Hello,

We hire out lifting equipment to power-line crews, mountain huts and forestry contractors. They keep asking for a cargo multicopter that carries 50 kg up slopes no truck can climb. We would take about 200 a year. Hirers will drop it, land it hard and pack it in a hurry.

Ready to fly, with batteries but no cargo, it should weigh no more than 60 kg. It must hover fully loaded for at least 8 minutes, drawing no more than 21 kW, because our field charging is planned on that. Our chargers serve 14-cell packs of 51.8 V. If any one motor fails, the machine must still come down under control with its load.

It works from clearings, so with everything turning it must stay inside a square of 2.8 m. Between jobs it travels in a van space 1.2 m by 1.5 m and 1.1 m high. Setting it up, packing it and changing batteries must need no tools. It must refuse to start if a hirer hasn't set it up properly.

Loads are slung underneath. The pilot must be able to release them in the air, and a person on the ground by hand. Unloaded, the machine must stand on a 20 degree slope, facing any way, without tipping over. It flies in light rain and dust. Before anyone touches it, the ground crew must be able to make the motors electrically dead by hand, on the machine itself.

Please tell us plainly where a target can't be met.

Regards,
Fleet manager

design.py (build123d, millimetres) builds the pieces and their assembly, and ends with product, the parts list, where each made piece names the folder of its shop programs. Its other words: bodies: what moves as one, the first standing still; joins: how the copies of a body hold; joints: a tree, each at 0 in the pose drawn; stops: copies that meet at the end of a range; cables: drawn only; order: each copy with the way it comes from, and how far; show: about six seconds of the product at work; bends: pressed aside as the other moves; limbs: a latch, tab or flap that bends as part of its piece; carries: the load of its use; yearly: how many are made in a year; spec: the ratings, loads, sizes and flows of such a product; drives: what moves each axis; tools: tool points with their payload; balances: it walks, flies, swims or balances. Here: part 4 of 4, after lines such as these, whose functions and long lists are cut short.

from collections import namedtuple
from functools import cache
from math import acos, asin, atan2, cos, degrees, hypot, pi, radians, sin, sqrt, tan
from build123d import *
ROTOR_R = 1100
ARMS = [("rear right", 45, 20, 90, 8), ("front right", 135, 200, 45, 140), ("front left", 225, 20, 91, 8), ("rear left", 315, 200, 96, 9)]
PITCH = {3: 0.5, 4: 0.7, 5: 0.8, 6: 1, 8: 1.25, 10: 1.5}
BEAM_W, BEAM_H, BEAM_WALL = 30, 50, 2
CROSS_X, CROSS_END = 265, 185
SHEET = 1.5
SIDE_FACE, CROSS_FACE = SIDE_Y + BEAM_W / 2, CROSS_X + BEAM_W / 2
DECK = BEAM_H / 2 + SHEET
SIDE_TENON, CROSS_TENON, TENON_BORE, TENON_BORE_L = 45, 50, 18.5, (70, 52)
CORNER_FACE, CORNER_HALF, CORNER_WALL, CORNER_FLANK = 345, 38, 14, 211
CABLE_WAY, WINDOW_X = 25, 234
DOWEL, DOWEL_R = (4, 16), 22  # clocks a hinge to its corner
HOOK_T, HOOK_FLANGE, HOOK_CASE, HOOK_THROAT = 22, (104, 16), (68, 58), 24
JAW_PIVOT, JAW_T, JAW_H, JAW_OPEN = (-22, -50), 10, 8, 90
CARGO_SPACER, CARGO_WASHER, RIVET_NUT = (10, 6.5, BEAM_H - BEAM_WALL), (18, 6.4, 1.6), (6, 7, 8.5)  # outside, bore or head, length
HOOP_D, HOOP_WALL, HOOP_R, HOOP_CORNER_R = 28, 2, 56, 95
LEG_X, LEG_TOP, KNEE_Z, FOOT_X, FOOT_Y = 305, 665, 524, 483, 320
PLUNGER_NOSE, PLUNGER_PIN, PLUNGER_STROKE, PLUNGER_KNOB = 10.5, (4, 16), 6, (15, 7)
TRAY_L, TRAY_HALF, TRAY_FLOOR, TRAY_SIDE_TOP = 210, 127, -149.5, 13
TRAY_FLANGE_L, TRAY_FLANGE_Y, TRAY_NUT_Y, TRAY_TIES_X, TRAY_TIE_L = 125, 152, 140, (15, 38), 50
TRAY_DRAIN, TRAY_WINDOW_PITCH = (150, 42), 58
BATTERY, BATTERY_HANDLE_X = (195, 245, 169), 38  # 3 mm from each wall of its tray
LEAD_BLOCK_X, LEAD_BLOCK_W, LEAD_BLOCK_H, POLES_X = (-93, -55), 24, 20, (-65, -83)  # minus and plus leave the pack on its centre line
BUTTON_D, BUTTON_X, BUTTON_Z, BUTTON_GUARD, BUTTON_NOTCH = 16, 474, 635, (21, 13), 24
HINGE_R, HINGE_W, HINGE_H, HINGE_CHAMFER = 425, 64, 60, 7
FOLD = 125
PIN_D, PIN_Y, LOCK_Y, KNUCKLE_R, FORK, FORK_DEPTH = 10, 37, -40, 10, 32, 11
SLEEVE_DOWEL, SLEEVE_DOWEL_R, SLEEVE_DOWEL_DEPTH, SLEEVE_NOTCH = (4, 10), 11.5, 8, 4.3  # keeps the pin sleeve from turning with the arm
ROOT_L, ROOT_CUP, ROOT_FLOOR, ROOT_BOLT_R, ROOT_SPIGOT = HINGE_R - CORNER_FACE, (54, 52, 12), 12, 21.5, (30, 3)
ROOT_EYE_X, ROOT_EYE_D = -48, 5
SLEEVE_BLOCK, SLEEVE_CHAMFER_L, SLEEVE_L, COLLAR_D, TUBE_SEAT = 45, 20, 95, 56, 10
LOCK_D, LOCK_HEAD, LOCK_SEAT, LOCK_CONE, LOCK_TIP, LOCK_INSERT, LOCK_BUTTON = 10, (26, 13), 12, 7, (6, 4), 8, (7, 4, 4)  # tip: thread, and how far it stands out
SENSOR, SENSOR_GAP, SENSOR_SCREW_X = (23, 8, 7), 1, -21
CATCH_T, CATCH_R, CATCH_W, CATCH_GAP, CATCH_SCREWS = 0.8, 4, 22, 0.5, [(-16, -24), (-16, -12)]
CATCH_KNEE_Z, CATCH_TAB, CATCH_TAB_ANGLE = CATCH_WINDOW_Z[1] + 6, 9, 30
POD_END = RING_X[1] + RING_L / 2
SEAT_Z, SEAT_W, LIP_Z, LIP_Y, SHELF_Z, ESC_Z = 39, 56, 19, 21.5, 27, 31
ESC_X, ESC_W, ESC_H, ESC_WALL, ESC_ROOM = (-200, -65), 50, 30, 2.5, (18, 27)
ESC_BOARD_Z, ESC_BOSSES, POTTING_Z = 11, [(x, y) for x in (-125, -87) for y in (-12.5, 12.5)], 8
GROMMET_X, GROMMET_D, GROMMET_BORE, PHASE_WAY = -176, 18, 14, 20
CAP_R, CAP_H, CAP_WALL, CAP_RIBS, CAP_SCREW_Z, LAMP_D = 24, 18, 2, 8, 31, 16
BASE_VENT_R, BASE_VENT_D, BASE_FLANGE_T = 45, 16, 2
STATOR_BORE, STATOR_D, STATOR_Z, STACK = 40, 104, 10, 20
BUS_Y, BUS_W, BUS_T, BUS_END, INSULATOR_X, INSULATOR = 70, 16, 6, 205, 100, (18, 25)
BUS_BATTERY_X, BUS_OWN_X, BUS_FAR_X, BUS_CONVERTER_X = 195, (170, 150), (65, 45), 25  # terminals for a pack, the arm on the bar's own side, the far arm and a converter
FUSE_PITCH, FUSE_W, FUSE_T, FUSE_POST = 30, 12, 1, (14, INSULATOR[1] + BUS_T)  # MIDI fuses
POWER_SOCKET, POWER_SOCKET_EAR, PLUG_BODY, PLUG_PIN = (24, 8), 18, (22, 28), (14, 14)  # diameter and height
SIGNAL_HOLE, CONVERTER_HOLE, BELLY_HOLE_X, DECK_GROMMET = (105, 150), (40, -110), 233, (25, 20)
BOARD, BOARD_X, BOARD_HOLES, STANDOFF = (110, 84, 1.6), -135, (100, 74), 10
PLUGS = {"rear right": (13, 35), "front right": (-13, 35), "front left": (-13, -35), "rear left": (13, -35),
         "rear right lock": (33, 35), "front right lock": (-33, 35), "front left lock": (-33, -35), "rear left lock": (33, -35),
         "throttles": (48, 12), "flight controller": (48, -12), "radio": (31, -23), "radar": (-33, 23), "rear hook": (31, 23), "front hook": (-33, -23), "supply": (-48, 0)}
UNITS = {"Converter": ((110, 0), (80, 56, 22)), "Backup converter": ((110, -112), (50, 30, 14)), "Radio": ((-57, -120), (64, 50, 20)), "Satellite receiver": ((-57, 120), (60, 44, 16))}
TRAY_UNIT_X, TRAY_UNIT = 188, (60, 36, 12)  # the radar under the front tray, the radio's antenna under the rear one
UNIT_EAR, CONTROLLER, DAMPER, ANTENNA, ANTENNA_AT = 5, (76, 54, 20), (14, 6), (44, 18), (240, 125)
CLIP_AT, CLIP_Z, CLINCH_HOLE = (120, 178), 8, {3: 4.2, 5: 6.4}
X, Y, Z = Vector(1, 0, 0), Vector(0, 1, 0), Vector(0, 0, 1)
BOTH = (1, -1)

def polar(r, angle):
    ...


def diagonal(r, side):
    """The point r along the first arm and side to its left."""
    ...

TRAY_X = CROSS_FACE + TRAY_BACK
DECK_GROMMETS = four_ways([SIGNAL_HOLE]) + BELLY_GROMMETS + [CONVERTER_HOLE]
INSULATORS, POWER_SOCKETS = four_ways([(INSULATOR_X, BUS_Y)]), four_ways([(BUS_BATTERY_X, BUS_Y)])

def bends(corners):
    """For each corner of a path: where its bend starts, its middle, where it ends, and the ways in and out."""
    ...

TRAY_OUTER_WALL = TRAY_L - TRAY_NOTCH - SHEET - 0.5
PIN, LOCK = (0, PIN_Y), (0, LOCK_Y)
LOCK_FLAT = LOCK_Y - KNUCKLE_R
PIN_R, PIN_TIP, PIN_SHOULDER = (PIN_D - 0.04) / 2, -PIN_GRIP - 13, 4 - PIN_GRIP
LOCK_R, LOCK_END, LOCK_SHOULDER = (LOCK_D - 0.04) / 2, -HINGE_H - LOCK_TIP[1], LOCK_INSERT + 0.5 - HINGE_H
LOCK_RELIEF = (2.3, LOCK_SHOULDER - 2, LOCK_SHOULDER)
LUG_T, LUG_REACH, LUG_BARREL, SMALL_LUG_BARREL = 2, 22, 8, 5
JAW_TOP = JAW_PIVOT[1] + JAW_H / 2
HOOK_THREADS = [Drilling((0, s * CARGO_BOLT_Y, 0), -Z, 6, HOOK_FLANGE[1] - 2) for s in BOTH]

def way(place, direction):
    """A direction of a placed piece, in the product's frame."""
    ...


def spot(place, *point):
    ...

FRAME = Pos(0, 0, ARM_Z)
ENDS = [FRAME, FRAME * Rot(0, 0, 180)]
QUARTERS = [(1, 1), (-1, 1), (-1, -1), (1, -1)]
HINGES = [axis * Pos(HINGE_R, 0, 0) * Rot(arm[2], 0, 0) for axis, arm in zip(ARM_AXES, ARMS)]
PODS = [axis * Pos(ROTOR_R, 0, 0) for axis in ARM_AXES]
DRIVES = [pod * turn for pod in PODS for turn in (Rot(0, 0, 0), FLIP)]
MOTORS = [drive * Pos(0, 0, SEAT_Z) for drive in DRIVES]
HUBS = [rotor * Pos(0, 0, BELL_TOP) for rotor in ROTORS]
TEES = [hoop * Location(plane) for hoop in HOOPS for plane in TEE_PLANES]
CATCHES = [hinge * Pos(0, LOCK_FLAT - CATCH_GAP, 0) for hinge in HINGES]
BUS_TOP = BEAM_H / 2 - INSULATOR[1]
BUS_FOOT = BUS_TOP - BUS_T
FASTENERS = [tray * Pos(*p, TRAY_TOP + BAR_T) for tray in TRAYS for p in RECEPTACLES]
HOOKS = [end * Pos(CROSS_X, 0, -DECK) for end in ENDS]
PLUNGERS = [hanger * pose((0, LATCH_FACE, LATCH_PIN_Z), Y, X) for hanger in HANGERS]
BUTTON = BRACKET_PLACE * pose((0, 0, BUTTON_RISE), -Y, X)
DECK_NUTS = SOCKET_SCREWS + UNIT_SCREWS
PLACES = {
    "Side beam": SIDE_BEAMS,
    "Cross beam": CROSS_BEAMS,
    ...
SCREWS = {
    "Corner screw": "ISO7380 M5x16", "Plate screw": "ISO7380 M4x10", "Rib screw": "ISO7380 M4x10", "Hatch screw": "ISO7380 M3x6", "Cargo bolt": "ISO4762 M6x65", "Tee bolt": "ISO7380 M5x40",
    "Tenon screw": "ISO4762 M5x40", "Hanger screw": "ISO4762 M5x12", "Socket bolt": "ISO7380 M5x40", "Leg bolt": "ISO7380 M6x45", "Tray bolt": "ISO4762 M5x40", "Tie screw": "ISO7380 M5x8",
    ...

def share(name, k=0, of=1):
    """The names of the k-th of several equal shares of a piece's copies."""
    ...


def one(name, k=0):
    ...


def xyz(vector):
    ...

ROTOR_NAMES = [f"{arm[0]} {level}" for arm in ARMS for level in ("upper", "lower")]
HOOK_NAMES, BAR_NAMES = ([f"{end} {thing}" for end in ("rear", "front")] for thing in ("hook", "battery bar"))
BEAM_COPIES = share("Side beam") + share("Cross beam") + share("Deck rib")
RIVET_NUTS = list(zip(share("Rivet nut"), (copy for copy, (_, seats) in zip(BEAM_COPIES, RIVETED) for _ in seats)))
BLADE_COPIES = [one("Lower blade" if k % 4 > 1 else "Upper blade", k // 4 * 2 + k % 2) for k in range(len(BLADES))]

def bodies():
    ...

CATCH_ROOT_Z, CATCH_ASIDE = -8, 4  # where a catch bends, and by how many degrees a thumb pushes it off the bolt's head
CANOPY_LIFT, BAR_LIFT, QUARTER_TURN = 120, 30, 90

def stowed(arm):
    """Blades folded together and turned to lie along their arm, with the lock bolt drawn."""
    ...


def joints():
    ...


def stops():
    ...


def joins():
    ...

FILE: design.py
def order():
    steps = []

    def put(names, direction=None, travel=0):
        return [{"put": [names] if isinstance(names, str) else names, **({"from": xyz(direction), "travel": travel} if travel else {})}]

    def along_axis(names, travel=0, sign=1):
        """Screws, nuts and the like, each along its own axis; those that come the same way share a step."""
        ways = {}
        for name in names:
            piece, _, number = name.rpartition("-")
            ways.setdefault(tuple(xyz(way(PLACES[piece][int(number) - 1], Z * sign))), []).append(name)
        return [s for direction, same in ways.items() for s in put(same, direction, travel or int(SCREWS[piece].split("x")[1]) + 2)]

    def group(name, *parts):
        steps.append({"group": name, "steps": [s for part in parts for s in part]})
        return "@" + name

    def then(*parts):
        steps.extend(s for part in parts for s in part)

    # Centre frame and cargo hooks
    beams = [group(f"beam {k + 1}", put(name), along_axis([nut for nut, host in RIVET_NUTS if host == name], 12)) for k, name in enumerate(BEAM_COPIES)]
    ends = [group(f"frame end {k + 1}", put(beams[2 + k]), *(put(one("Corner block", c), Y * QUARTERS[c][1], CROSS_TENON + 5) for c in corners)) for k, corners in enumerate(((0, 3), (1, 2)))]
    unit_nuts, grommets = share("Unit nut"), share("Deck grommet")
    belly = group("belly", put(one("Bottom plate")), along_axis(unit_nuts[len(DECK_NUTS):], 5), along_axis(grommets[len(DECK_GROMMETS):], 8))
    then(put(ends[0]), put(beams[0], -X, 50), put(beams[1], -X, 50), put(ends[1], -X, 50), put(belly, -Z, 20), along_axis(share("Corner screw", 0, 2) + share("Plate screw", 0, 2)),
         put(share("Cargo spacer"), Z, BEAM_H), put(share("Cargo washer"), Z, 10), *(put([one("Cargo hook", k), one("Hook jaw", k)], -Z, 20) for k in range(len(HOOKS))), along_axis(share("Cargo bolt")))
    # Landing gear
    rails = [group(f"rail {k + 1}", put(one("Rail", k)), *(put(name, way(end, X), 500) for name in share("Hanger", k, 2)),
                   *(put(one("Leg socket", c), X * QUARTERS[c][0], 25) for c in (2 * k, 2 * k + 1))) for k, end in enumerate(ENDS)]
    ties = [group(f"cross tube {k + 1}", put(tube), *(put(name, Y * s, 16) for name, s in zip(tees, BOTH)))
            for k, (tube, tees) in enumerate([(one("Crossbar"), share("Crossbar tee")), *((one("Strut", n), share("Strut tee", n, 2)) for n in range(2))])]
    gear = group("landing gear", put(one("Hoop")), *(put(tie, -Y, 30) for tie in ties), put(one("Hoop", 1), -Y, 30),
                 along_axis(share("Tee spacer"), HOOP_D + 2), *(put(one("Tee cap", k), way(place, -X), 20) for k, place in enumerate(TEES)), along_axis(share("Tee bolt")),
                 *(put(rail, Z, 105) for rail in rails), along_axis(share("Socket bolt")), along_axis(share("Socket nut"), 14))
    then(put(gear, -Z, 60), along_axis(share("Leg bolt") + share("Tenon screw")), along_axis(share("Hanger screw"), 42), along_axis(share("Leg plug"), 15))
    # Trays, hinge roots, and the deck with the bus bars under it
    for k, (end, unit) in enumerate(zip(ENDS, ("Link antenna", "Radar altimeter"))):
        tray = group(f"tray {k + 1}", put(one("Battery tray", k)), put(one("Tray inner wall", k), way(end, -X), 10), put(one("Tray outer wall", k), Z, 180), along_axis(share("Clinch nut", k, 2), 5),
                     put(share("Receptacle", k, 2), -Z, 8), put(share("Tray stud", k, 2), Z, 15), along_axis(share("Tray pad", k, 2), 10), put(one(unit), -Z, 15), along_axis(share("Stud nut", k, 2), 8))
        then(put(tray, Z, 195), along_axis(share("Tray bolt", k, 2)), along_axis(share("Tray nut", k, 2), 10))
    for k, hinge in enumerate(HINGES):
        root = group(f"root {k + 1}", put(one("Hinge root", k)), along_axis([one("Sleeve dowel", k)], 10), put(one("Lock insert", k), way(hinge, -Z), 10),
                     put(one("Lock sensor", k), way(hinge, -Z), 10), along_axis([one("Sensor screw", k)]))
        then(along_axis([one("Root dowel", k)], 10), put(root, way(hinge, X), 12), along_axis(share("Root bolt", k, 4), 85))
    deck = group("deck", put(one("Top plate")), along_axis(share("Standoff"), 12, -1), along_axis(unit_nuts[:len(DECK_NUTS)], 5), along_axis(grommets[:len(DECK_GROMMETS)], 8),
                 put(beams[4], -Z, 10), along_axis(share("Rib screw")), put(share("Insulator") + share("Fuse post"), -Z, 10), along_axis(share("Insulator screw")),
                 put(share("Power socket"), Z, 30), along_axis(share("Power socket screw")), put(share("Bus bar"), -Z, 15), along_axis(share("Bus screw") + share("Terminal screw")),
                 put(share("Motor fuse") + share("Converter fuse"), -Z, 10), along_axis(share("Fuse screw")))
    then(put(deck, Z, 50), along_axis(share("Corner screw", 1, 2) + share("Plate screw", 1, 2) + share("Tie screw")))
    # Motors, pods and arms
    for a, (hinge, pod) in enumerate(zip(HINGES, PODS)):
        drives = []
        for k in (2 * a, 2 * a + 1):
            up, name = way(MOTORS[k], Z), ROTOR_NAMES[k]
            bell = group(f"{name} bell", put(one("Motor bell", k)), put(one("Magnet ring", k), -up, 35), put(one("Motor shaft", k), up, 55))
            lower, upper = ([one(f"Bearing {race} ring", 2 * k + n) for race in ("outer", "inner")] for n in range(2))
            motor = group(f"{name} motor", put(one("Motor base", k)), put(lower, -up, 15), put(one("Bearing spacer", k), up, 30), put(upper, up, 15),
                          put(one("Stator", k), up, 35), put(one("Shaft spacer", k), up, 10), put(one("Shaft spring", k), up, 10), put(bell, up, 45), put(one("Shaft circlip", k), -up, 8))
            controller = group(f"{name} controller", put(one("Controller case", k)), put(one("Motor controller", k), -up, 30), along_axis(share("Controller screw", k, 8), 15),
                               [{"put": [one("Potting", k)], "in_place": "poured"}])
            drives.append(group(f"{name} drive", put(one("Motor plate", k)), put(motor, up, 10), along_axis(share("Motor screw", k, 8)), put(one("Pod grommet", k), up, 14),
                                put(controller, up, 10), along_axis(share("Case screw", k, 8)), put(one("Shelf pad", k), -up, 10)))
        out = way(pod, X)
        sleeve = group(f"sleeve {a + 1}", put(one("Hinge sleeve", a)), along_axis(share("Hinge bush", a, 4), 30))
        lamp = group(f"lamp {a + 1}", put(one("Lamp cap", a)), put(one("Lamp", a), out, 12))
        arm = group(f"arm {a + 1}", put(one("Arm tube", a)), put(one("Tube liner", 2 * a), -out, 90), put(one("Tube liner", 2 * a + 1), out, 90), put(sleeve, -out, 90),
                    put(one("Inner pod ring", a), out, 90), put(one("Outer pod ring", a), out, 45), along_axis(share("Liner screw", a, 4)),
                    *(put(drive, Z * s, 25) for drive, s in zip(drives, BOTH)), along_axis(share("Pod bolt", a, 4)), put(lamp, out, 10), along_axis(share("Cap screw", a, 4)))
        then(put(arm, out, 30), along_axis([one("Pin sleeve", a)], 20), along_axis([one("Hinge pin", a)], 80), *(along_axis([one(name, a)], 15) for name in ("Disc spring", "Pin nut")),
             along_axis([one("Lock bolt", a)], 68), along_axis(share("Catch washer", a, 4), 5), put(one("Lock catch", a), way(hinge, -Y), 12), along_axis(share("Catch screw", a, 4)))
    # Electrics. Each arm's leads go in through its corner, one lug at a time, and are screwed on through the open belly.
    then(put(share("Cable lug") + share("Converter lug"), -Z, 25), along_axis(share("Lug screw")), put(share("Cable clip"), Z, 10), put(one("Hub board"), Z, 30), along_axis(share("Board screw")),
         put(share("Damping pad"), Z, 10), put(one("Flight controller"), Z, 30), put([one(name) for name in UNITS] + share("Antenna"), Z, 30), along_axis(share("Unit screw")),
         put(one("Button bracket"), Z, 60), along_axis(share("Bracket screw")), along_axis(share("Stop button"), 28), along_axis(share("Button nut"), 26),
         [{"put": share(name), "path": [[0, 0, -150], [0, -600, 0]]} for name in ("Belly hatch", "Hatch screw")])
    # Propellers
    for k, hub in enumerate(HUBS):
        up, layers = way(hub, Z), [share("Wave washer", k, 8), BLADE_COPIES[2 * k:2 * k + 2], share("Blade washer", k, 8)]
        then(put(one("Hub", k), up, 12), put(share("Pivot sleeve", k, 8), up, 12), *(put(layer, up, 12) for layer in layers[::BOTH[k % 2]]), put(one("Hub plate", k), up, 10),
             along_axis(share("Hub screw", k, 8)), along_axis(share("Pivot bolt", k, 8)))
    # Batteries and canopy
    bars = [group(f"battery bar {k + 1}", put(one("Battery bar", k)), put(one("Battery pad", k), -Z, 10)) for k in range(2)]
    fasteners = [{"put": [one("Fastener cup", k), one("Fastener stud", k)], "from": xyz(Z), "travel": 25, "turn": {"at": xyz(place.position), "axis": xyz(Z), "angle": QUARTER_TURN}}
                 for k, place in enumerate(FASTENERS)]
    canopy = group("hood", put(one("Canopy")), *(put(share("Canopy latch", k, 2), way(end, Y), 15) for k, end in enumerate(ENDS)))
    then(put(share("Battery"), Z, 180), *(put(bar, Z, 15) for bar in bars), fasteners, put(share("Power plug"), Z, 20), put(share("Canopy seal"), Z, 80), put(canopy, Z, CANOPY_LIFT),
         *(put([one("Latch plunger", k), one("Latch pin", k)], way(place, Z), 20) for k, place in enumerate(PLUNGERS)))
    return steps


# Supply rails
#   58.8 V: two 14S 35 Ah packs, each with its own fuse, protection and solid-state main switch with precharge. Each pole goes through a 70 mm2 lead and a 500 A plug to its bus bar
#     (plus at +y): 195 A a pack hovering, 480 A for seconds, 390 A on one pack alone. A pack is switched on only after it is plugged in. Plus and minus are keyed differently.
#   12 V, 10 A: from the converter, behind a 30 A fuse, to the hub board. There each lamp, each hook, the lock sensors, the radio with its fan, the radar and the 5 V rail have a fuse of their own.
#   5 V, twice: from the hub board's step-down converter to the flight controller's first input, and from the backup converter, behind its own 30 A fuse, to its second.
#     Either one alone keeps the flight controller and the satellite receiver running.
# Each motor: three 8 AWG phase wires from its 160 A controller; 13 N m take 136 A. It has no encoder and no brake.
# Each controller: a red 8 AWG lead from its own 150 A fuse, a black one from the minus bar, and a shielded throttle line of its own from the flight controller, by way of the hub board.
# Each lamp: a twin lead from its arm's plug. Each lock sensor: a lead to its own plug; the flight controller pulls these inputs up, and doesn't start the motors until all four see their bolts.
# Each cargo hook: a three-core lead to its plug. Radar: a four-core lead. Each antenna: a coaxial lead to its receiver or to the radio. The leads under the trays are tied to their floors.
# Each pack: a CAN data lead to a port of its own on the flight controller, which reads charge, cell voltages, current and temperature, and lands before a pack's protection would open.
# Stop button: it closes one contact for each pack, whose main switch then opens, so that bars and drives are dead. A lead that breaks or comes off stops nothing in flight.
#     Before it switches on, a pack looks for the resistor across its contact, and stays off without it. On the charger, a plug with the same resistor stands in for the button. The flight controller starts the motors only with both packs on.
# Across each hinge the leads lie in a slit conduit, which is tied through the root's eyes and slides in the tube; it pushes them back as the arm opens.
# Beyond it they lie in two loose turns, whose 87 mm of slack cover the 66 that folding takes.
RED, BLACK, GREY = "red silicone", "black silicone", "grey rubber"
SLACK_X, SLACK_R, SLACK_PITCH, SLACK_END = -530, 18, 125, -230
PACK_LEAD, POWER_LEAD, PHASE_LEAD, THIN_LEAD, UNIT_LEAD, SENSOR_LEAD, CONDUIT, LANYARD = 15, 6, 5.8, 3, 3.5, 2.5, 22, 1


def route(body, place, points, radius):
    """Points and directions along straight runs with round bends."""
    corners = [(spot(place, *p), radius) for p in points]
    first, last = (corners[1][0] - corners[0][0]).normalized(), (corners[-1][0] - corners[-2][0]).normalized()
    nodes = [(corners[0][0], first), *(node for start, _, end, before, after in bends(corners) for node in ((start, before), (end, after))), (corners[-1][0], last)]
    return [[body, xyz(p), xyz(d)] for k, (p, d) in enumerate(nodes) if k == 0 or (p - nodes[k - 1][0]).length > 0.5]


def cable(d, finish, *runs):
    return {"d": d, "finish": finish, "through": [node for run in runs for node in run]}


def plug(name, across_plug=0):
    return BOARD_X + PLUGS[name][0] + across_plug, PLUGS[name][1], DECK - SHEET + STANDOFF + BOARD[2]


def arm_cables(a):
    (sx, sy), name, hinge, out = QUARTERS[a], ARMS[a][0], HINGES[a], []
    body, board, mouth = f"{name} arm", ESC_Z + ESC_BOARD_Z, HINGE_R + SLEEVE_L - ROTOR_R

    def to_hinge(side, z):
        """From the bay through the corner block into the hinge root."""
        x = WINDOW_X - side
        return [(sx * u, sy * v, z) for u, v in ((x, x + side * sqrt(2)), diagonal(CORNER_FACE + ROOT_FLOOR + 4, side))]

    def slack(y, z):
        """Two turns along the tube's wall, which begin and end on the lead's own side of the bundle."""
        angles = [(degrees(atan2(z, y)) if y or z else 90) + 90 * k for k in range(9)]
        return [[body, xyz(spot(PODS[a], SLACK_X + SLACK_PITCH * k / 4, *polar(SLACK_R, angle))), xyz(way(PODS[a], Vector(SLACK_PITCH / 2 / pi, *polar(SLACK_R, angle + 90))).normalized())]
                for k, angle in enumerate(angles)]

    def lead(d, finish, start, side, z, end):
        y = side * sx * sy
        return cable(d, finish, route("frame", FRAME, start + to_hinge(side, z), 3.1 * d), route(body, PODS[a], [(mouth - 10, y, z), (mouth, y, z)], 0), slack(y, z), route(body, PODS[a], end, 3.1 * d))

    def from_hub(at, lane, row, side, z):
        """From a plug of the hub board over the deck, down through a grommet and along the bay."""
        (hx, hy), high = SIGNAL_HOLE, 68 + 4 * (sx > 0)
        x, v = sx * hx + lane, hy + row
        return [at, (*at[:2], high), (x, sy * (100 - row), high), (x, sy * v, high), (x, sy * v, 12), (sx * (hx + 30), sy * v, 12), (sx * (hx + 60), sy * (v + 24), 12),
                (sx * (WINDOW_X - 40), sy * (v + 24), z), (sx * (WINDOW_X - side), sy * (v + 24), z)]

    for k, level in enumerate(BOTH):
        z, gap, step = 5.6 * level, 3.2, 7 * k
        for own, pole in ((True, sy), (False, -sy)):
            x, side, plus = (BUS_OWN_X if own else BUS_FAR_X)[k], -gap if own else gap, pole > 0
            v, barrel = (BUS_Y if own else -BUS_Y) + LUG_REACH + FUSE_PITCH * plus, BUS_FOOT - FUSE_T * plus - LUG_BARREL / 2
            low, lane = -19 if plus else -12.5, 128 - 10 * k
            run = [(x, 143 + step, barrel), (WINDOW_X - side, 143 + step, z)] if own else [(x, v + 21 + step, barrel), (lane, v + 21 + step, low), (lane, 160 + step, low), (WINDOW_X - side, 160 + step, z)]
            y = side * sx * sy
            out.append(lead(POWER_LEAD, RED if plus else BLACK, [(sx * u, sy * w, h) for u, w, h in [(x, v, barrel), *run]], side, z,
                            [(SLACK_END, y, z), (GROMMET_X, y, z), (GROMMET_X, y, board * level)]))
    for level in (1, 0, -1):
        side = 7.5 * level
        to_controller = [(SLACK_END, side * sx * sy, 0), (GROMMET_X - 35, side * sx * sy, 0), (GROMMET_X + 4.8, 0, 0), (GROMMET_X + 4.8, 0, board * level)]
        to_lamp = [(SLACK_END, -11, 12), (GROMMET_X - 20, -14, 0), (-60, -10, 0), (20, 0, 0), (POD_END + CAP_H - 9, 0, 0)]
        out.append(lead(THIN_LEAD, GREY, from_hub(plug(name, 5 * level), 3.5 * level, 3.5 * level, side, 0), side, 0, to_controller if level else to_lamp))
    for drive in DRIVES[2 * a:2 * a + 2]:
        for s in (1, 0, -1):
            y, low = s * (PHASE_LEAD + 0.1), ESC_Z + PHASE_LEAD / 2 + 0.2
            out.append(cable(PHASE_LEAD, BLACK, route(body, drive, [(ESC_X[1] - 36, y, board), (ESC_X[1] - 22, y, low), (-BASE_VENT_R - 7, y, low),
                                                                    (-BASE_VENT_R + 2, y, SEAT_Z + STATOR_Z - 3)], 3.1 * PHASE_LEAD)))
    # The lock sensor's lead leaves the root by one of its eyes.
    z, tail = -10.3 * sx * sy, -LOCK_TIP[0] / 2 - SENSOR_GAP - SENSOR[0]
    inside = from_hub(plug(f"{name} lock"), 4, -4, 0, z) + to_hinge(0, z)[:1] + [(sx * u, sy * v, z) for u, v in [diagonal(HINGE_R + ROOT_EYE_X, 0)]]
    outside = [(ROOT_EYE_X, -20, 0), (ROOT_EYE_X, LOCK_Y - 1, 0), (ROOT_EYE_X, LOCK_Y, -(HINGE_H + SENSOR[2]) / 2), (tail, LOCK_Y, -(HINGE_H + SENSOR[2]) / 2)]
    out.append(cable(SENSOR_LEAD, GREY, route("frame", FRAME, inside + [tuple(spot(hinge, *p) - FRAME.position) for p in outside], 3.1 * SENSOR_LEAD)))
    out.append(cable(CONDUIT, "black plastic", route("frame", hinge, [(ROOT_FLOOR - ROOT_L + 2, 0, 0), (ROOT_FLOOR - ROOT_L + 4, 0, 0)], 0), route(body, hinge, [(SLEEVE_L - 10, 0, 0), (SLEEVE_L + 10, 0, 0)], 0)))
    # A wire lanyard keeps the lock bolt with its hinge.
    (x, z), top = CATCH_SCREWS[1], HINGE_H / 2 + LOCK_HEAD[1] + LOCK_BUTTON[2]
    loop = [(-20, LOCK_Y, top + 4), (-45, LOCK_Y - 4, top - 8), (-45, LOCK_FLAT - 4, z), (x - 3, LOCK_FLAT - CATCH_GAP - CATCH_T - 0.6, z)]
    out.append(cable(LANYARD, "stainless steel", [[f"{name} lock", xyz(spot(hinge, *LOCK, top)), xyz(way(hinge, Z))]], route("frame", hinge, loop, 10)))
    return out


def deck_cables():
    out, socket_z, socket_x = [], DECK + DAMPER[1] + CONTROLLER[2] / 2, CONTROLLER[0] / 2 - 4

    def lead(d, finish, *points):
        out.append(cable(d, finish, route("frame", FRAME, points, 3.1 * d)))

    def from_hub(name, high, *points, d=UNIT_LEAD):
        x, y, z = plug(name)
        lead(d, GREY, (x, y, z), (x, y, high), *points)

    def face(name, side, along=0):
        (x, y), size = UNITS[name]
        return x + along, y + side * size[1] / 2, DECK + size[2] / 2

    def to_tray_unit(end, high):
        """Down through deck and belly, past the hook and along the tray's floor."""
        z, inner, web = TRAY_FLOOR - TRAY_UNIT[2] / 2, TRAY_X + TRAY_UNIT_X - TRAY_UNIT[1] / 2, -TRAY_WINDOW_PITCH
        return [(end * x, y, h) for x, y, h in ((BELLY_HOLE_X, -5, high), (BELLY_HOLE_X, -5, -42), (BELLY_HOLE_X, web, -42), (CROSS_FACE - 2.5, web, -42), (CROSS_FACE - 2.5, web, z - 5),
                                                (inner - 45, web, z), (inner - 20, -15, z), (inner, -15, z))]

    pack_x, pack_z = TRAY_X + TRAY_OUTER_WALL / 2, TRAY_FLOOR + SHEET + BATTERY[2] + LEAD_BLOCK_H
    plug_z = DECK + POWER_SOCKET[1] + PLUG_BODY[1]
    for x, y in POWER_SOCKETS:
        block_x, high = (pack_x + POLES_X[y > 0]) * x / BUS_BATTERY_X, plug_z + 3.2 * PACK_LEAD
        lead(PACK_LEAD, RED if y > 0 else BLACK, (block_x, 0, pack_z), (block_x, 0, high), (x, y, high), (x, y, plug_z))
    # Both converters are fed from the bay through one grommet.
    hx, hy = CONVERTER_HOLE
    for s, name in zip(BOTH, ("Converter", "Backup converter")):
        (ux, uy), size = UNITS[name]
        for pole, finish in zip(BOTH, (RED, BLACK)):
            x, z = s * BUS_CONVERTER_X, BUS_FOOT - FUSE_T * (pole > 0) - SMALL_LUG_BARREL / 2
            start, row, up = pole * BUS_Y - FUSE_PITCH * (pole > 0) - LUG_REACH, hy + 4 * s - 1, hx - 4 * pole * s + 1
            run = [(x, start - 15, z), (s * 6, -25, -13), (s * 6, row, -13), (up, row, -13)] if pole > 0 else [(x, row, z), (up, row, z)]
            over = [(up + 10, uy - 14 + 5 * pole, DECK + 13)] if s > 0 else []
            lead(THIN_LEAD, finish, (x, start, z), *run, (up, row, DECK + 13), *over, (ux - size[0] / 2, uy - (14 if s > 0 else 0) + (5 if s > 0 else 9) * pole, DECK + 9))
    for s, finish in zip(BOTH, (RED, BLACK)):
        (px, _, pz), x = plug("supply"), UNITS["Converter"][0][0] - UNITS["Converter"][1][0] / 2
        lead(THIN_LEAD, finish, (x, 4 + 3 * s, DECK + 12), (x - 16, 4 + 3 * s, DECK + 12), (x - 16, 4 + 3 * s, 82), (px, 2.5 * s, 82), (px, 2.5 * s, pz))
        x, y, z = face("Satellite receiver", 1, 15 * s)
        lead(THIN_LEAD, BLACK, (x, y, z), (x, CLIP_AT[1], z), (s * 205, CLIP_AT[1], z), (s * 205, ANTENNA_AT[1], z), (s * (ANTENNA_AT[0] - ANTENNA[0] / 2), ANTENNA_AT[1], z))
    x, y, z = face("Backup converter", 1, 10)
    lead(UNIT_LEAD, GREY, (x, y, z), (x, -48, z + 2), (52, -48, socket_z + 4), (52, -12, socket_z), (socket_x, -12, socket_z))
    x, y, z = face("Satellite receiver", -1, 15)
    lead(UNIT_LEAD, GREY, (socket_x, 12, socket_z), (52, 12, socket_z), (52, y - 18, socket_z), (x, y - 18, z), (x, y, z))
    for name in ("throttles", "flight controller"):
        x, y = -socket_x - 20, PLUGS[name][1]
        from_hub(name, 75, (x, y, 75), (x, y, socket_z), (-socket_x, y, socket_z), d=5)
    x, y, z = face("Radio", 1, -15)
    from_hub("radio", 83, (x, y + 14, 83), (x, y + 14, z), (x, y, z))
    x, y, z = face("Radio", 1, 15)
    lead(THIN_LEAD, BLACK, (x, y, z), (x, y + 14, z), (x, y + 14, 62), (x + 40, -38, 62), (170, -38, 62), *to_tray_unit(1, 62))
    from_hub("radar", 77, *to_tray_unit(-1, 77))
    for end, name in zip(BOTH, HOOK_NAMES):
        from_hub(name, 88, (end * BELLY_HOLE_X, 5, 88), (end * BELLY_HOLE_X, 5, -45), (end * (CROSS_X - HOOK_T / 2), 5, -45))
    # The stop button's two leads pass beside the rear tray, so that its pack comes out freely.
    button, lane, clip = tuple(spot(BUTTON, 0, 0, -24) - FRAME.position), -TRAY_FLANGE_Y - 13, DECK + CLIP_Z
    behind, signal_x = tuple(spot(BUTTON, 0, 0, -38) - FRAME.position), pack_x + LEAD_BLOCK_X[0]

    def to_pack(end, y):
        """Along the crossbeam to the plug that a pack's stop lead and data lead share."""
        x, side = end * (CROSS_X - BEAM_W / 2), 2 * y / abs(y)
        return [(x, y, clip), (x, side, clip), (end * signal_x, side, clip)]

    for end, onward in zip(BOTH, (to_pack(1, lane + 2), [(230, -CLIP_AT[1], clip), *to_pack(-1, -CLIP_AT[1])])):
        y = lane + 2 * end
        lead(UNIT_LEAD, GREY, button, behind, (410, y, button[2]), (350, y, button[2]), (LEG_X, y, clip), *onward)
    high, aside, rise_x = socket_z + 21, 22, socket_x + 12
    for end, turn in zip(BOTH, ((rise_x, aside), (BOARD_X, 0))):
        x = end * (CROSS_X - BEAM_W / 2)
        lead(THIN_LEAD, GREY, (end * socket_x, 0, socket_z), (end * rise_x, 0, socket_z), (end * rise_x, 0, high), (*turn, high), (x, aside, high), *to_pack(end, aside))
    return out


def show():
    folds = [f"{arm[0]} fold" for arm in ARMS]
    packed = {joint: value for a in range(len(ARMS)) for joint, value in stowed(a).items()}
    catches = [f"{arm[0]} catch" for arm in ARMS]
    rotors = {f"{name} rotor": -1440 for name in ROTOR_NAMES}  # upper rotors clockwise from above, lower ones anticlockwise
    return [{"move": dict.fromkeys(catches, CATCH_ASIDE), "seconds": 0.2}, {"move": packed, "seconds": 0.8}, {"move": dict.fromkeys(folds, FOLD), "seconds": 1.2},
            {"move": dict.fromkeys(folds, 0), "seconds": 1.2}, {"move": dict.fromkeys(packed, 0), "seconds": 0.8}, {"move": dict.fromkeys(catches, 0), "seconds": 0.2},
            {"light": True, "seconds": 0.2}, {"move": rotors, "seconds": 2.5, "steady": True}, {"move": dict.fromkeys(HOOK_NAMES, JAW_OPEN), "seconds": 0.4}]


def made(material, finish, *names, **more):
    return {name: {"folder": name.lower().replace(" ", "_"), "material": material, "finish": finish, **more} for name in names}


def bought(what, material, finish, grams, **more):
    return {"bought": what, "material": material, "finish": finish, "grams": grams, **more}


def thread(male, d, start, end, pitch=None):
    return {"male": male, "d": d, "pitch": pitch or PITCH[d], "from": xyz(start), "to": xyz(end)}


MOTOR = f"frameless outrunner motor {STATOR_D} x {STACK}, 36 slots and 42 magnets, 100 rpm/V, 52 V 6500 W"
HOOK = "electric cargo release hook, 100 kg, 12 V, latched shut without current, with hand release"
PLUNGER, FASTENER = "index plunger M8 with 4 mm pin and rest position", "captive quarter-turn fastener 5 mm with wing head and spring cup, 900 N"
ANODISED, DARK = "#3a3a39 anodised aluminium", "#3a3a39 paint"
product = {
    "name": "Heavy-lift cargo multicopter",
    "yearly": 200,
    "pieces": {
        **made("aluminium 6061-T6", ANODISED, "Side beam", "Cross beam", "Deck rib", "Button bracket", "Corner block", "Crossbar", "Strut", "Crossbar tee", "Strut tee", "Tee cap", "Rail", "Hanger",
               "Leg socket", "Hoop", "Canopy latch", "Battery bar", "Arm tube", "Inner pod ring", "Outer pod ring", "Motor plate", "Controller case", "Motor base", "Motor bell", "Top plate", "Bottom plate"),
        **made("aluminium 6061-T6", "aluminium", "Tube liner", "Shaft spacer", "Bearing spacer"),
        **made("aluminium 7075-T6", ANODISED, "Hinge root", "Hinge sleeve", "Hub", "Hub plate"),
        **made("aluminium 5052-H32", DARK, "Battery tray", "Tray inner wall", "Tray outer wall"),
        **made("alloy steel 42CrMo4", "blackened steel", "Hinge pin", threads=[thread(True, 8, (0, 0, PIN_TIP), (0, 0, PIN_SHOULDER - 2))]),
        **made("alloy steel 42CrMo4", "blackened steel", "Lock bolt", threads=[thread(True, LOCK_TIP[0], (0, 0, LOCK_END), (0, 0, LOCK_RELIEF[1]))]),
        **made("stainless steel 303", "stainless steel", "Pivot sleeve", "Pin sleeve"),
        **made("stainless steel 420", "stainless steel", "Motor shaft"),
        **made("stainless spring steel 301", "blackened steel", "Lock catch", flexible=True),
        **made("ASA", "#c04a4e plastic", "Canopy"),
        **made("PA6-GF30", "#4a4a49 plastic", "Lamp cap"),
        **made("PC V0", "#1c1c1c plastic", "Belly hatch"),
        **made("foam", "black foam", "Canopy seal", "Battery pad", "Tray pad"),
        **made("copper", "tin", "Bus bar"),
        **made("FR4", "green", "Hub board"),
        **{name: {"bought": size, "finish": "blackened steel"} for name, size in SCREWS.items()},
        "Socket nut": {"bought": "ISO7040 M5"}, "Tray nut": {"bought": "ISO7040 M5"}, "Unit nut": {"bought": "CLINCH M3"},
        "Catch washer": {"bought": "ISO7089 M3"}, "Clinch nut": {"bought": "CLINCH M5"}, "Standoff": {"bought": f"STANDOFF M3x{STANDOFF}"}, "Pin nut": {"bought": "ISO7040 M8"},
        "Tray stud": {"bought": "STUD M3x10"}, "Stud nut": {"bought": "ISO10511 M3"}, "Root dowel": {"bought": "ISO2338 {}x{}".format(*DOWEL)},
        "Sleeve dowel": {"bought": "ISO2338 {}x{}".format(*SLEEVE_DOWEL)},
        "Bearing outer ring": {"bought": "BEARING 6001"}, "Bearing inner ring": {"bought": "BEARING 6001"},
        "Shaft circlip": bought("circlip DIN 471 12 x 1", "spring steel", "blackened steel", 0.5, flexible=True),
        "Wave washer": bought("wave spring 12.5 x 19.5 x 0.3, free height 1.5, 155 N/mm", "stainless spring steel 301", "stainless steel", 0.4, flexible=True),
        "Disc spring": bought("conical spring washer DIN 6796 M8", "spring steel", "blackened steel", 3),
        "Shaft spring": bought("disc spring DIN 2093 C 25 x 12.2 x 0.7", "spring steel", "blackened steel", 2),
        "Lock insert": bought("key-locking threaded insert M6 in M10 x 8", "stainless steel 303", "stainless steel", 3,
                              threads=[thread(male, d, (0, 0, 0), (0, 0, LOCK_INSERT)) for male, d in ((True, LOCK_D), (False, LOCK_TIP[0]))]),
        "Lock sensor": bought("inductive proximity sensor 8 x 7 x 23, range 2.5, IP67, 12 V, NPN open collector, with lead", "PBT-GF30", "black plastic", 6),
        "Cargo hook": bought(HOOK, "aluminium 7075-T6", ANODISED, 200, threads=[thread(False, h.d, h.at, Vector(h.at) + h.along * h.depth) for h in HOOK_THREADS]),
        "Hook jaw": bought(HOOK, "stainless steel 420", "stainless steel", 30),
        "Latch plunger": bought(PLUNGER, "stainless steel 303", "blackened steel", 5, threads=[thread(True, 8, (0, 0, 0), (0, 0, -PLUNGER_NOSE))]),
        "Latch pin": bought(PLUNGER, "stainless steel 303", "blackened steel", 9),
        "Fastener cup": bought(FASTENER, "stainless steel 304", "stainless steel", 4),
        "Fastener stud": bought(FASTENER, "stainless steel 304", "stainless steel", 8),
        "Receptacle": bought("self-clinching receptacle for a 5 mm quarter-turn fastener", "stainless steel 304", "stainless steel", 3),
        "Rivet nut": bought("knurled thin-head rivet nut M4 for a 6 mm hole", "stainless steel 304", "stainless steel", 1, threads=[thread(False, 4, (0, 0, -3), (0, 0, -RIVET_NUT[2]))]),
        "Cargo spacer": bought("spacer 10 x 6.5 x 48", "aluminium 6061-T6", "aluminium", 6),
        "Cargo washer": bought("large washer ISO 7093 M6", "stainless steel 304", "stainless steel", 3),
        "Tee spacer": bought("spacer 8 x 5.3 x 28", "stainless steel 304", "stainless steel", 6),
        **{f"{level} blade": bought(f"carbon folding propeller blade 36 inch, {hand}, 4,200 rpm, in balanced pairs", "carbon fibre", "#4a4a49 plastic", 103)
           for level, hand in (("Upper", "clockwise"), ("Lower", "anticlockwise"))},
        "Stator": bought(MOTOR, "copper", "copper", 685),
        "Magnet ring": bought(MOTOR, "mild steel S235", "nickel", 252),
        "Motor controller": bought("sensorless motor controller board, 60 V 160 A, PWM input, with leads and thermal pad", "FR4", "green", 140),
        "Potting": bought("silicone potting compound", "silicone", "grey rubber", 48),
        "Blade washer": bought("acetal thrust washer 12.3 x 22 x 1", "acetal (POM)", "black plastic", 0.5),
        "Hinge bush": bought("flanged bronze bush 10 x 12 x 13", "phosphor bronze", "bronze", 5),
        "Pod grommet": bought("cable sleeve grommet 18 x 14 x 10", "rubber EPDM", "black rubber", 2),
        "Shelf pad": bought("self-adhesive rubber pad 12 x 12 x 3, 60 Shore A", "rubber EPDM", "black rubber", 0.5),
        "Deck grommet": bought("cable grommet 25 x 20", "rubber EPDM", "black rubber", 1.5),
        "Leg plug": bought("finned tube plug 28 x 2", "TPE", "black rubber", 2),
        "Lamp": bought("potted navigation lamp 16 mm, LED 12 V 2 W", "PC", "#5a5a58 plastic", 6),
        "Battery": bought("sealed lithium battery pack 14S 51.8 V 35 Ah, 15 C, with fuse, protection board, thermistor, main switch with precharge and stop input that checks its lead, and isolated CAN port", "PC", "#1c1c1c plastic", 10830),
        "Power socket": bought("touch-proof single-pole battery socket IP67, 14 mm contact, 500 A continuous, key coded for its pole", "PBT-GF30 V0", "black plastic", 55,
                               threads=[thread(False, 8, (0, 0, BUS_TOP - DECK), (0, 0, BUS_TOP - DECK + 12))]),
        "Power plug": bought("keyed and latched single-pole battery plug IP67 for 70 mm2, 14 mm contact, 500 A continuous, key coded for its pole", "PBT-GF30 V0", "#e8a317 plastic", 55),
        **{name: bought(f"bus bar insulator {corners} x {high}, M5", "bakelite", "#a02820 plastic", grams, threads=[thread(False, 5, (0, 0, 0), (0, 0, 8)), thread(False, 5, (0, 0, high), (0, 0, high - 8))])
           for name, (corners, high), grams in (("Insulator", INSULATOR, 12), ("Fuse post", FUSE_POST, 9))},
        "Motor fuse": bought("bolt-down fuse MIDI 70 V 150 A", "copper", "tin", 5),
        "Converter fuse": bought("bolt-down fuse MIDI 70 V 30 A", "copper", "tin", 5),
        "Cable lug": bought("crimp ring lug 10 mm2, M5", "copper", "tin", 4),
        "Converter lug": bought("crimp ring lug 2.5 mm2, M5", "copper", "tin", 2),
        "Cable clip": bought("self-adhesive cable clip 20 x 20", "PA6", "black plastic", 1),
        "Flight controller": bought("flight controller with three inertial units, two barometers, two CAN ports and two supply inputs, 5 V 4 W", "aluminium 6061-T6", "dark grey paint", 110),
        "Damping pad": bought("self-adhesive damping pad 14 x 6", "foam", "black foam", 0.5),
        "Converter": bought("fused DC converter 60 V to 12 V 10 A", "aluminium 6063-T6", "aluminium", 180),
        "Backup converter": bought("fused DC converter 60 V to 5 V 3 A", "aluminium 6063-T6", "aluminium", 40),
        "Radio": bought("data link radio with fan, 12 V 8 W", "ABS", "black plastic", 85),
        "Link antenna": bought("low-profile data link antenna IP67", "ABS", "black plastic", 25),
        "Satellite receiver": bought("RTK satellite receiver, 5 V 2 W", "ABS", "black plastic", 50),
        "Radar altimeter": bought("narrow-beam radar altimeter 77 GHz, IP67, 12 V 2 W", "ABS", "black plastic", 50),
        "Antenna": bought("self-adhesive satellite patch antenna 44 mm", "ABS", "black plastic", 35),
        "Stop button": bought("latching stop button 16 mm with guard, two closing contacts with a 10 kilohm resistor across each, IP67, 24 V 2 A", "PA6", "#3a3a39 plastic", 12, threads=[thread(True, BUTTON_D, (0, 0, 0), (0, 0, -24), 1)]),
        "Button nut": bought("panel nut M16 x 1", "brass C360", "nickel", 3, threads=[thread(False, BUTTON_D, (0, 0, 0), (0, 0, 3), 1)]),
    },
    "bodies": bodies(),
    "joins": joins(),
    "joints": joints(),
    "stops": stops(),
    "limbs": [{"name": f"{arm[0]} catch", "of": one("Lock catch", k), "box": [[-HINGE_H, -CATCH_TAB, CATCH_ROOT_Z], [HINGE_H, CATCH_TAB, HINGE_H]],
               "at": xyz(spot(catch, 0, 0, CATCH_ROOT_Z)), "axis": xyz(way(catch, X)), "range": [0, CATCH_ASIDE]} for k, (arm, catch) in enumerate(zip(ARMS, CATCHES))],
    "bends": [[one("Lock catch", k), one("Lock bolt", k)] for k in range(len(ARMS))],
    "drives": [{"joint": f"{name} rotor", "by": [one("Stator", k), one("Magnet ring", k)], "rated": 8.3, "peak": 13, "speed": 3800 * 6, "brake": False} for k, name in enumerate(ROTOR_NAMES)],
    # The load hangs on a bridle with a leg from each hook. Its legs pass either side of the crossbar and clear the landing gear up to 30 degrees of swing; both hooks open together.
    "tools": [{"on": one("Cargo hook", k), "at": xyz(spot(hook, 0, 0, JAW_TOP)), "payload_kg": 50} for k, hook in enumerate(HOOKS)],
    "balances": True,  # it flies
    "carries": [{"on": share("Cargo hook"), "newtons": 490}],
    "cables": [c for a in range(len(ARMS)) for c in arm_cables(a)] + deck_cables(),
    "order": order(),
    "show": show(),
    "spec": {"grams": 60000, "volts": 51.8, "watts": 21000,
             "loads": [{"on": one("Motor plate", k), "newtons": 285, "way": [0, 0, 1], "at": xyz(MOTORS[k].position)} for k in range(len(MOTORS))]},
}
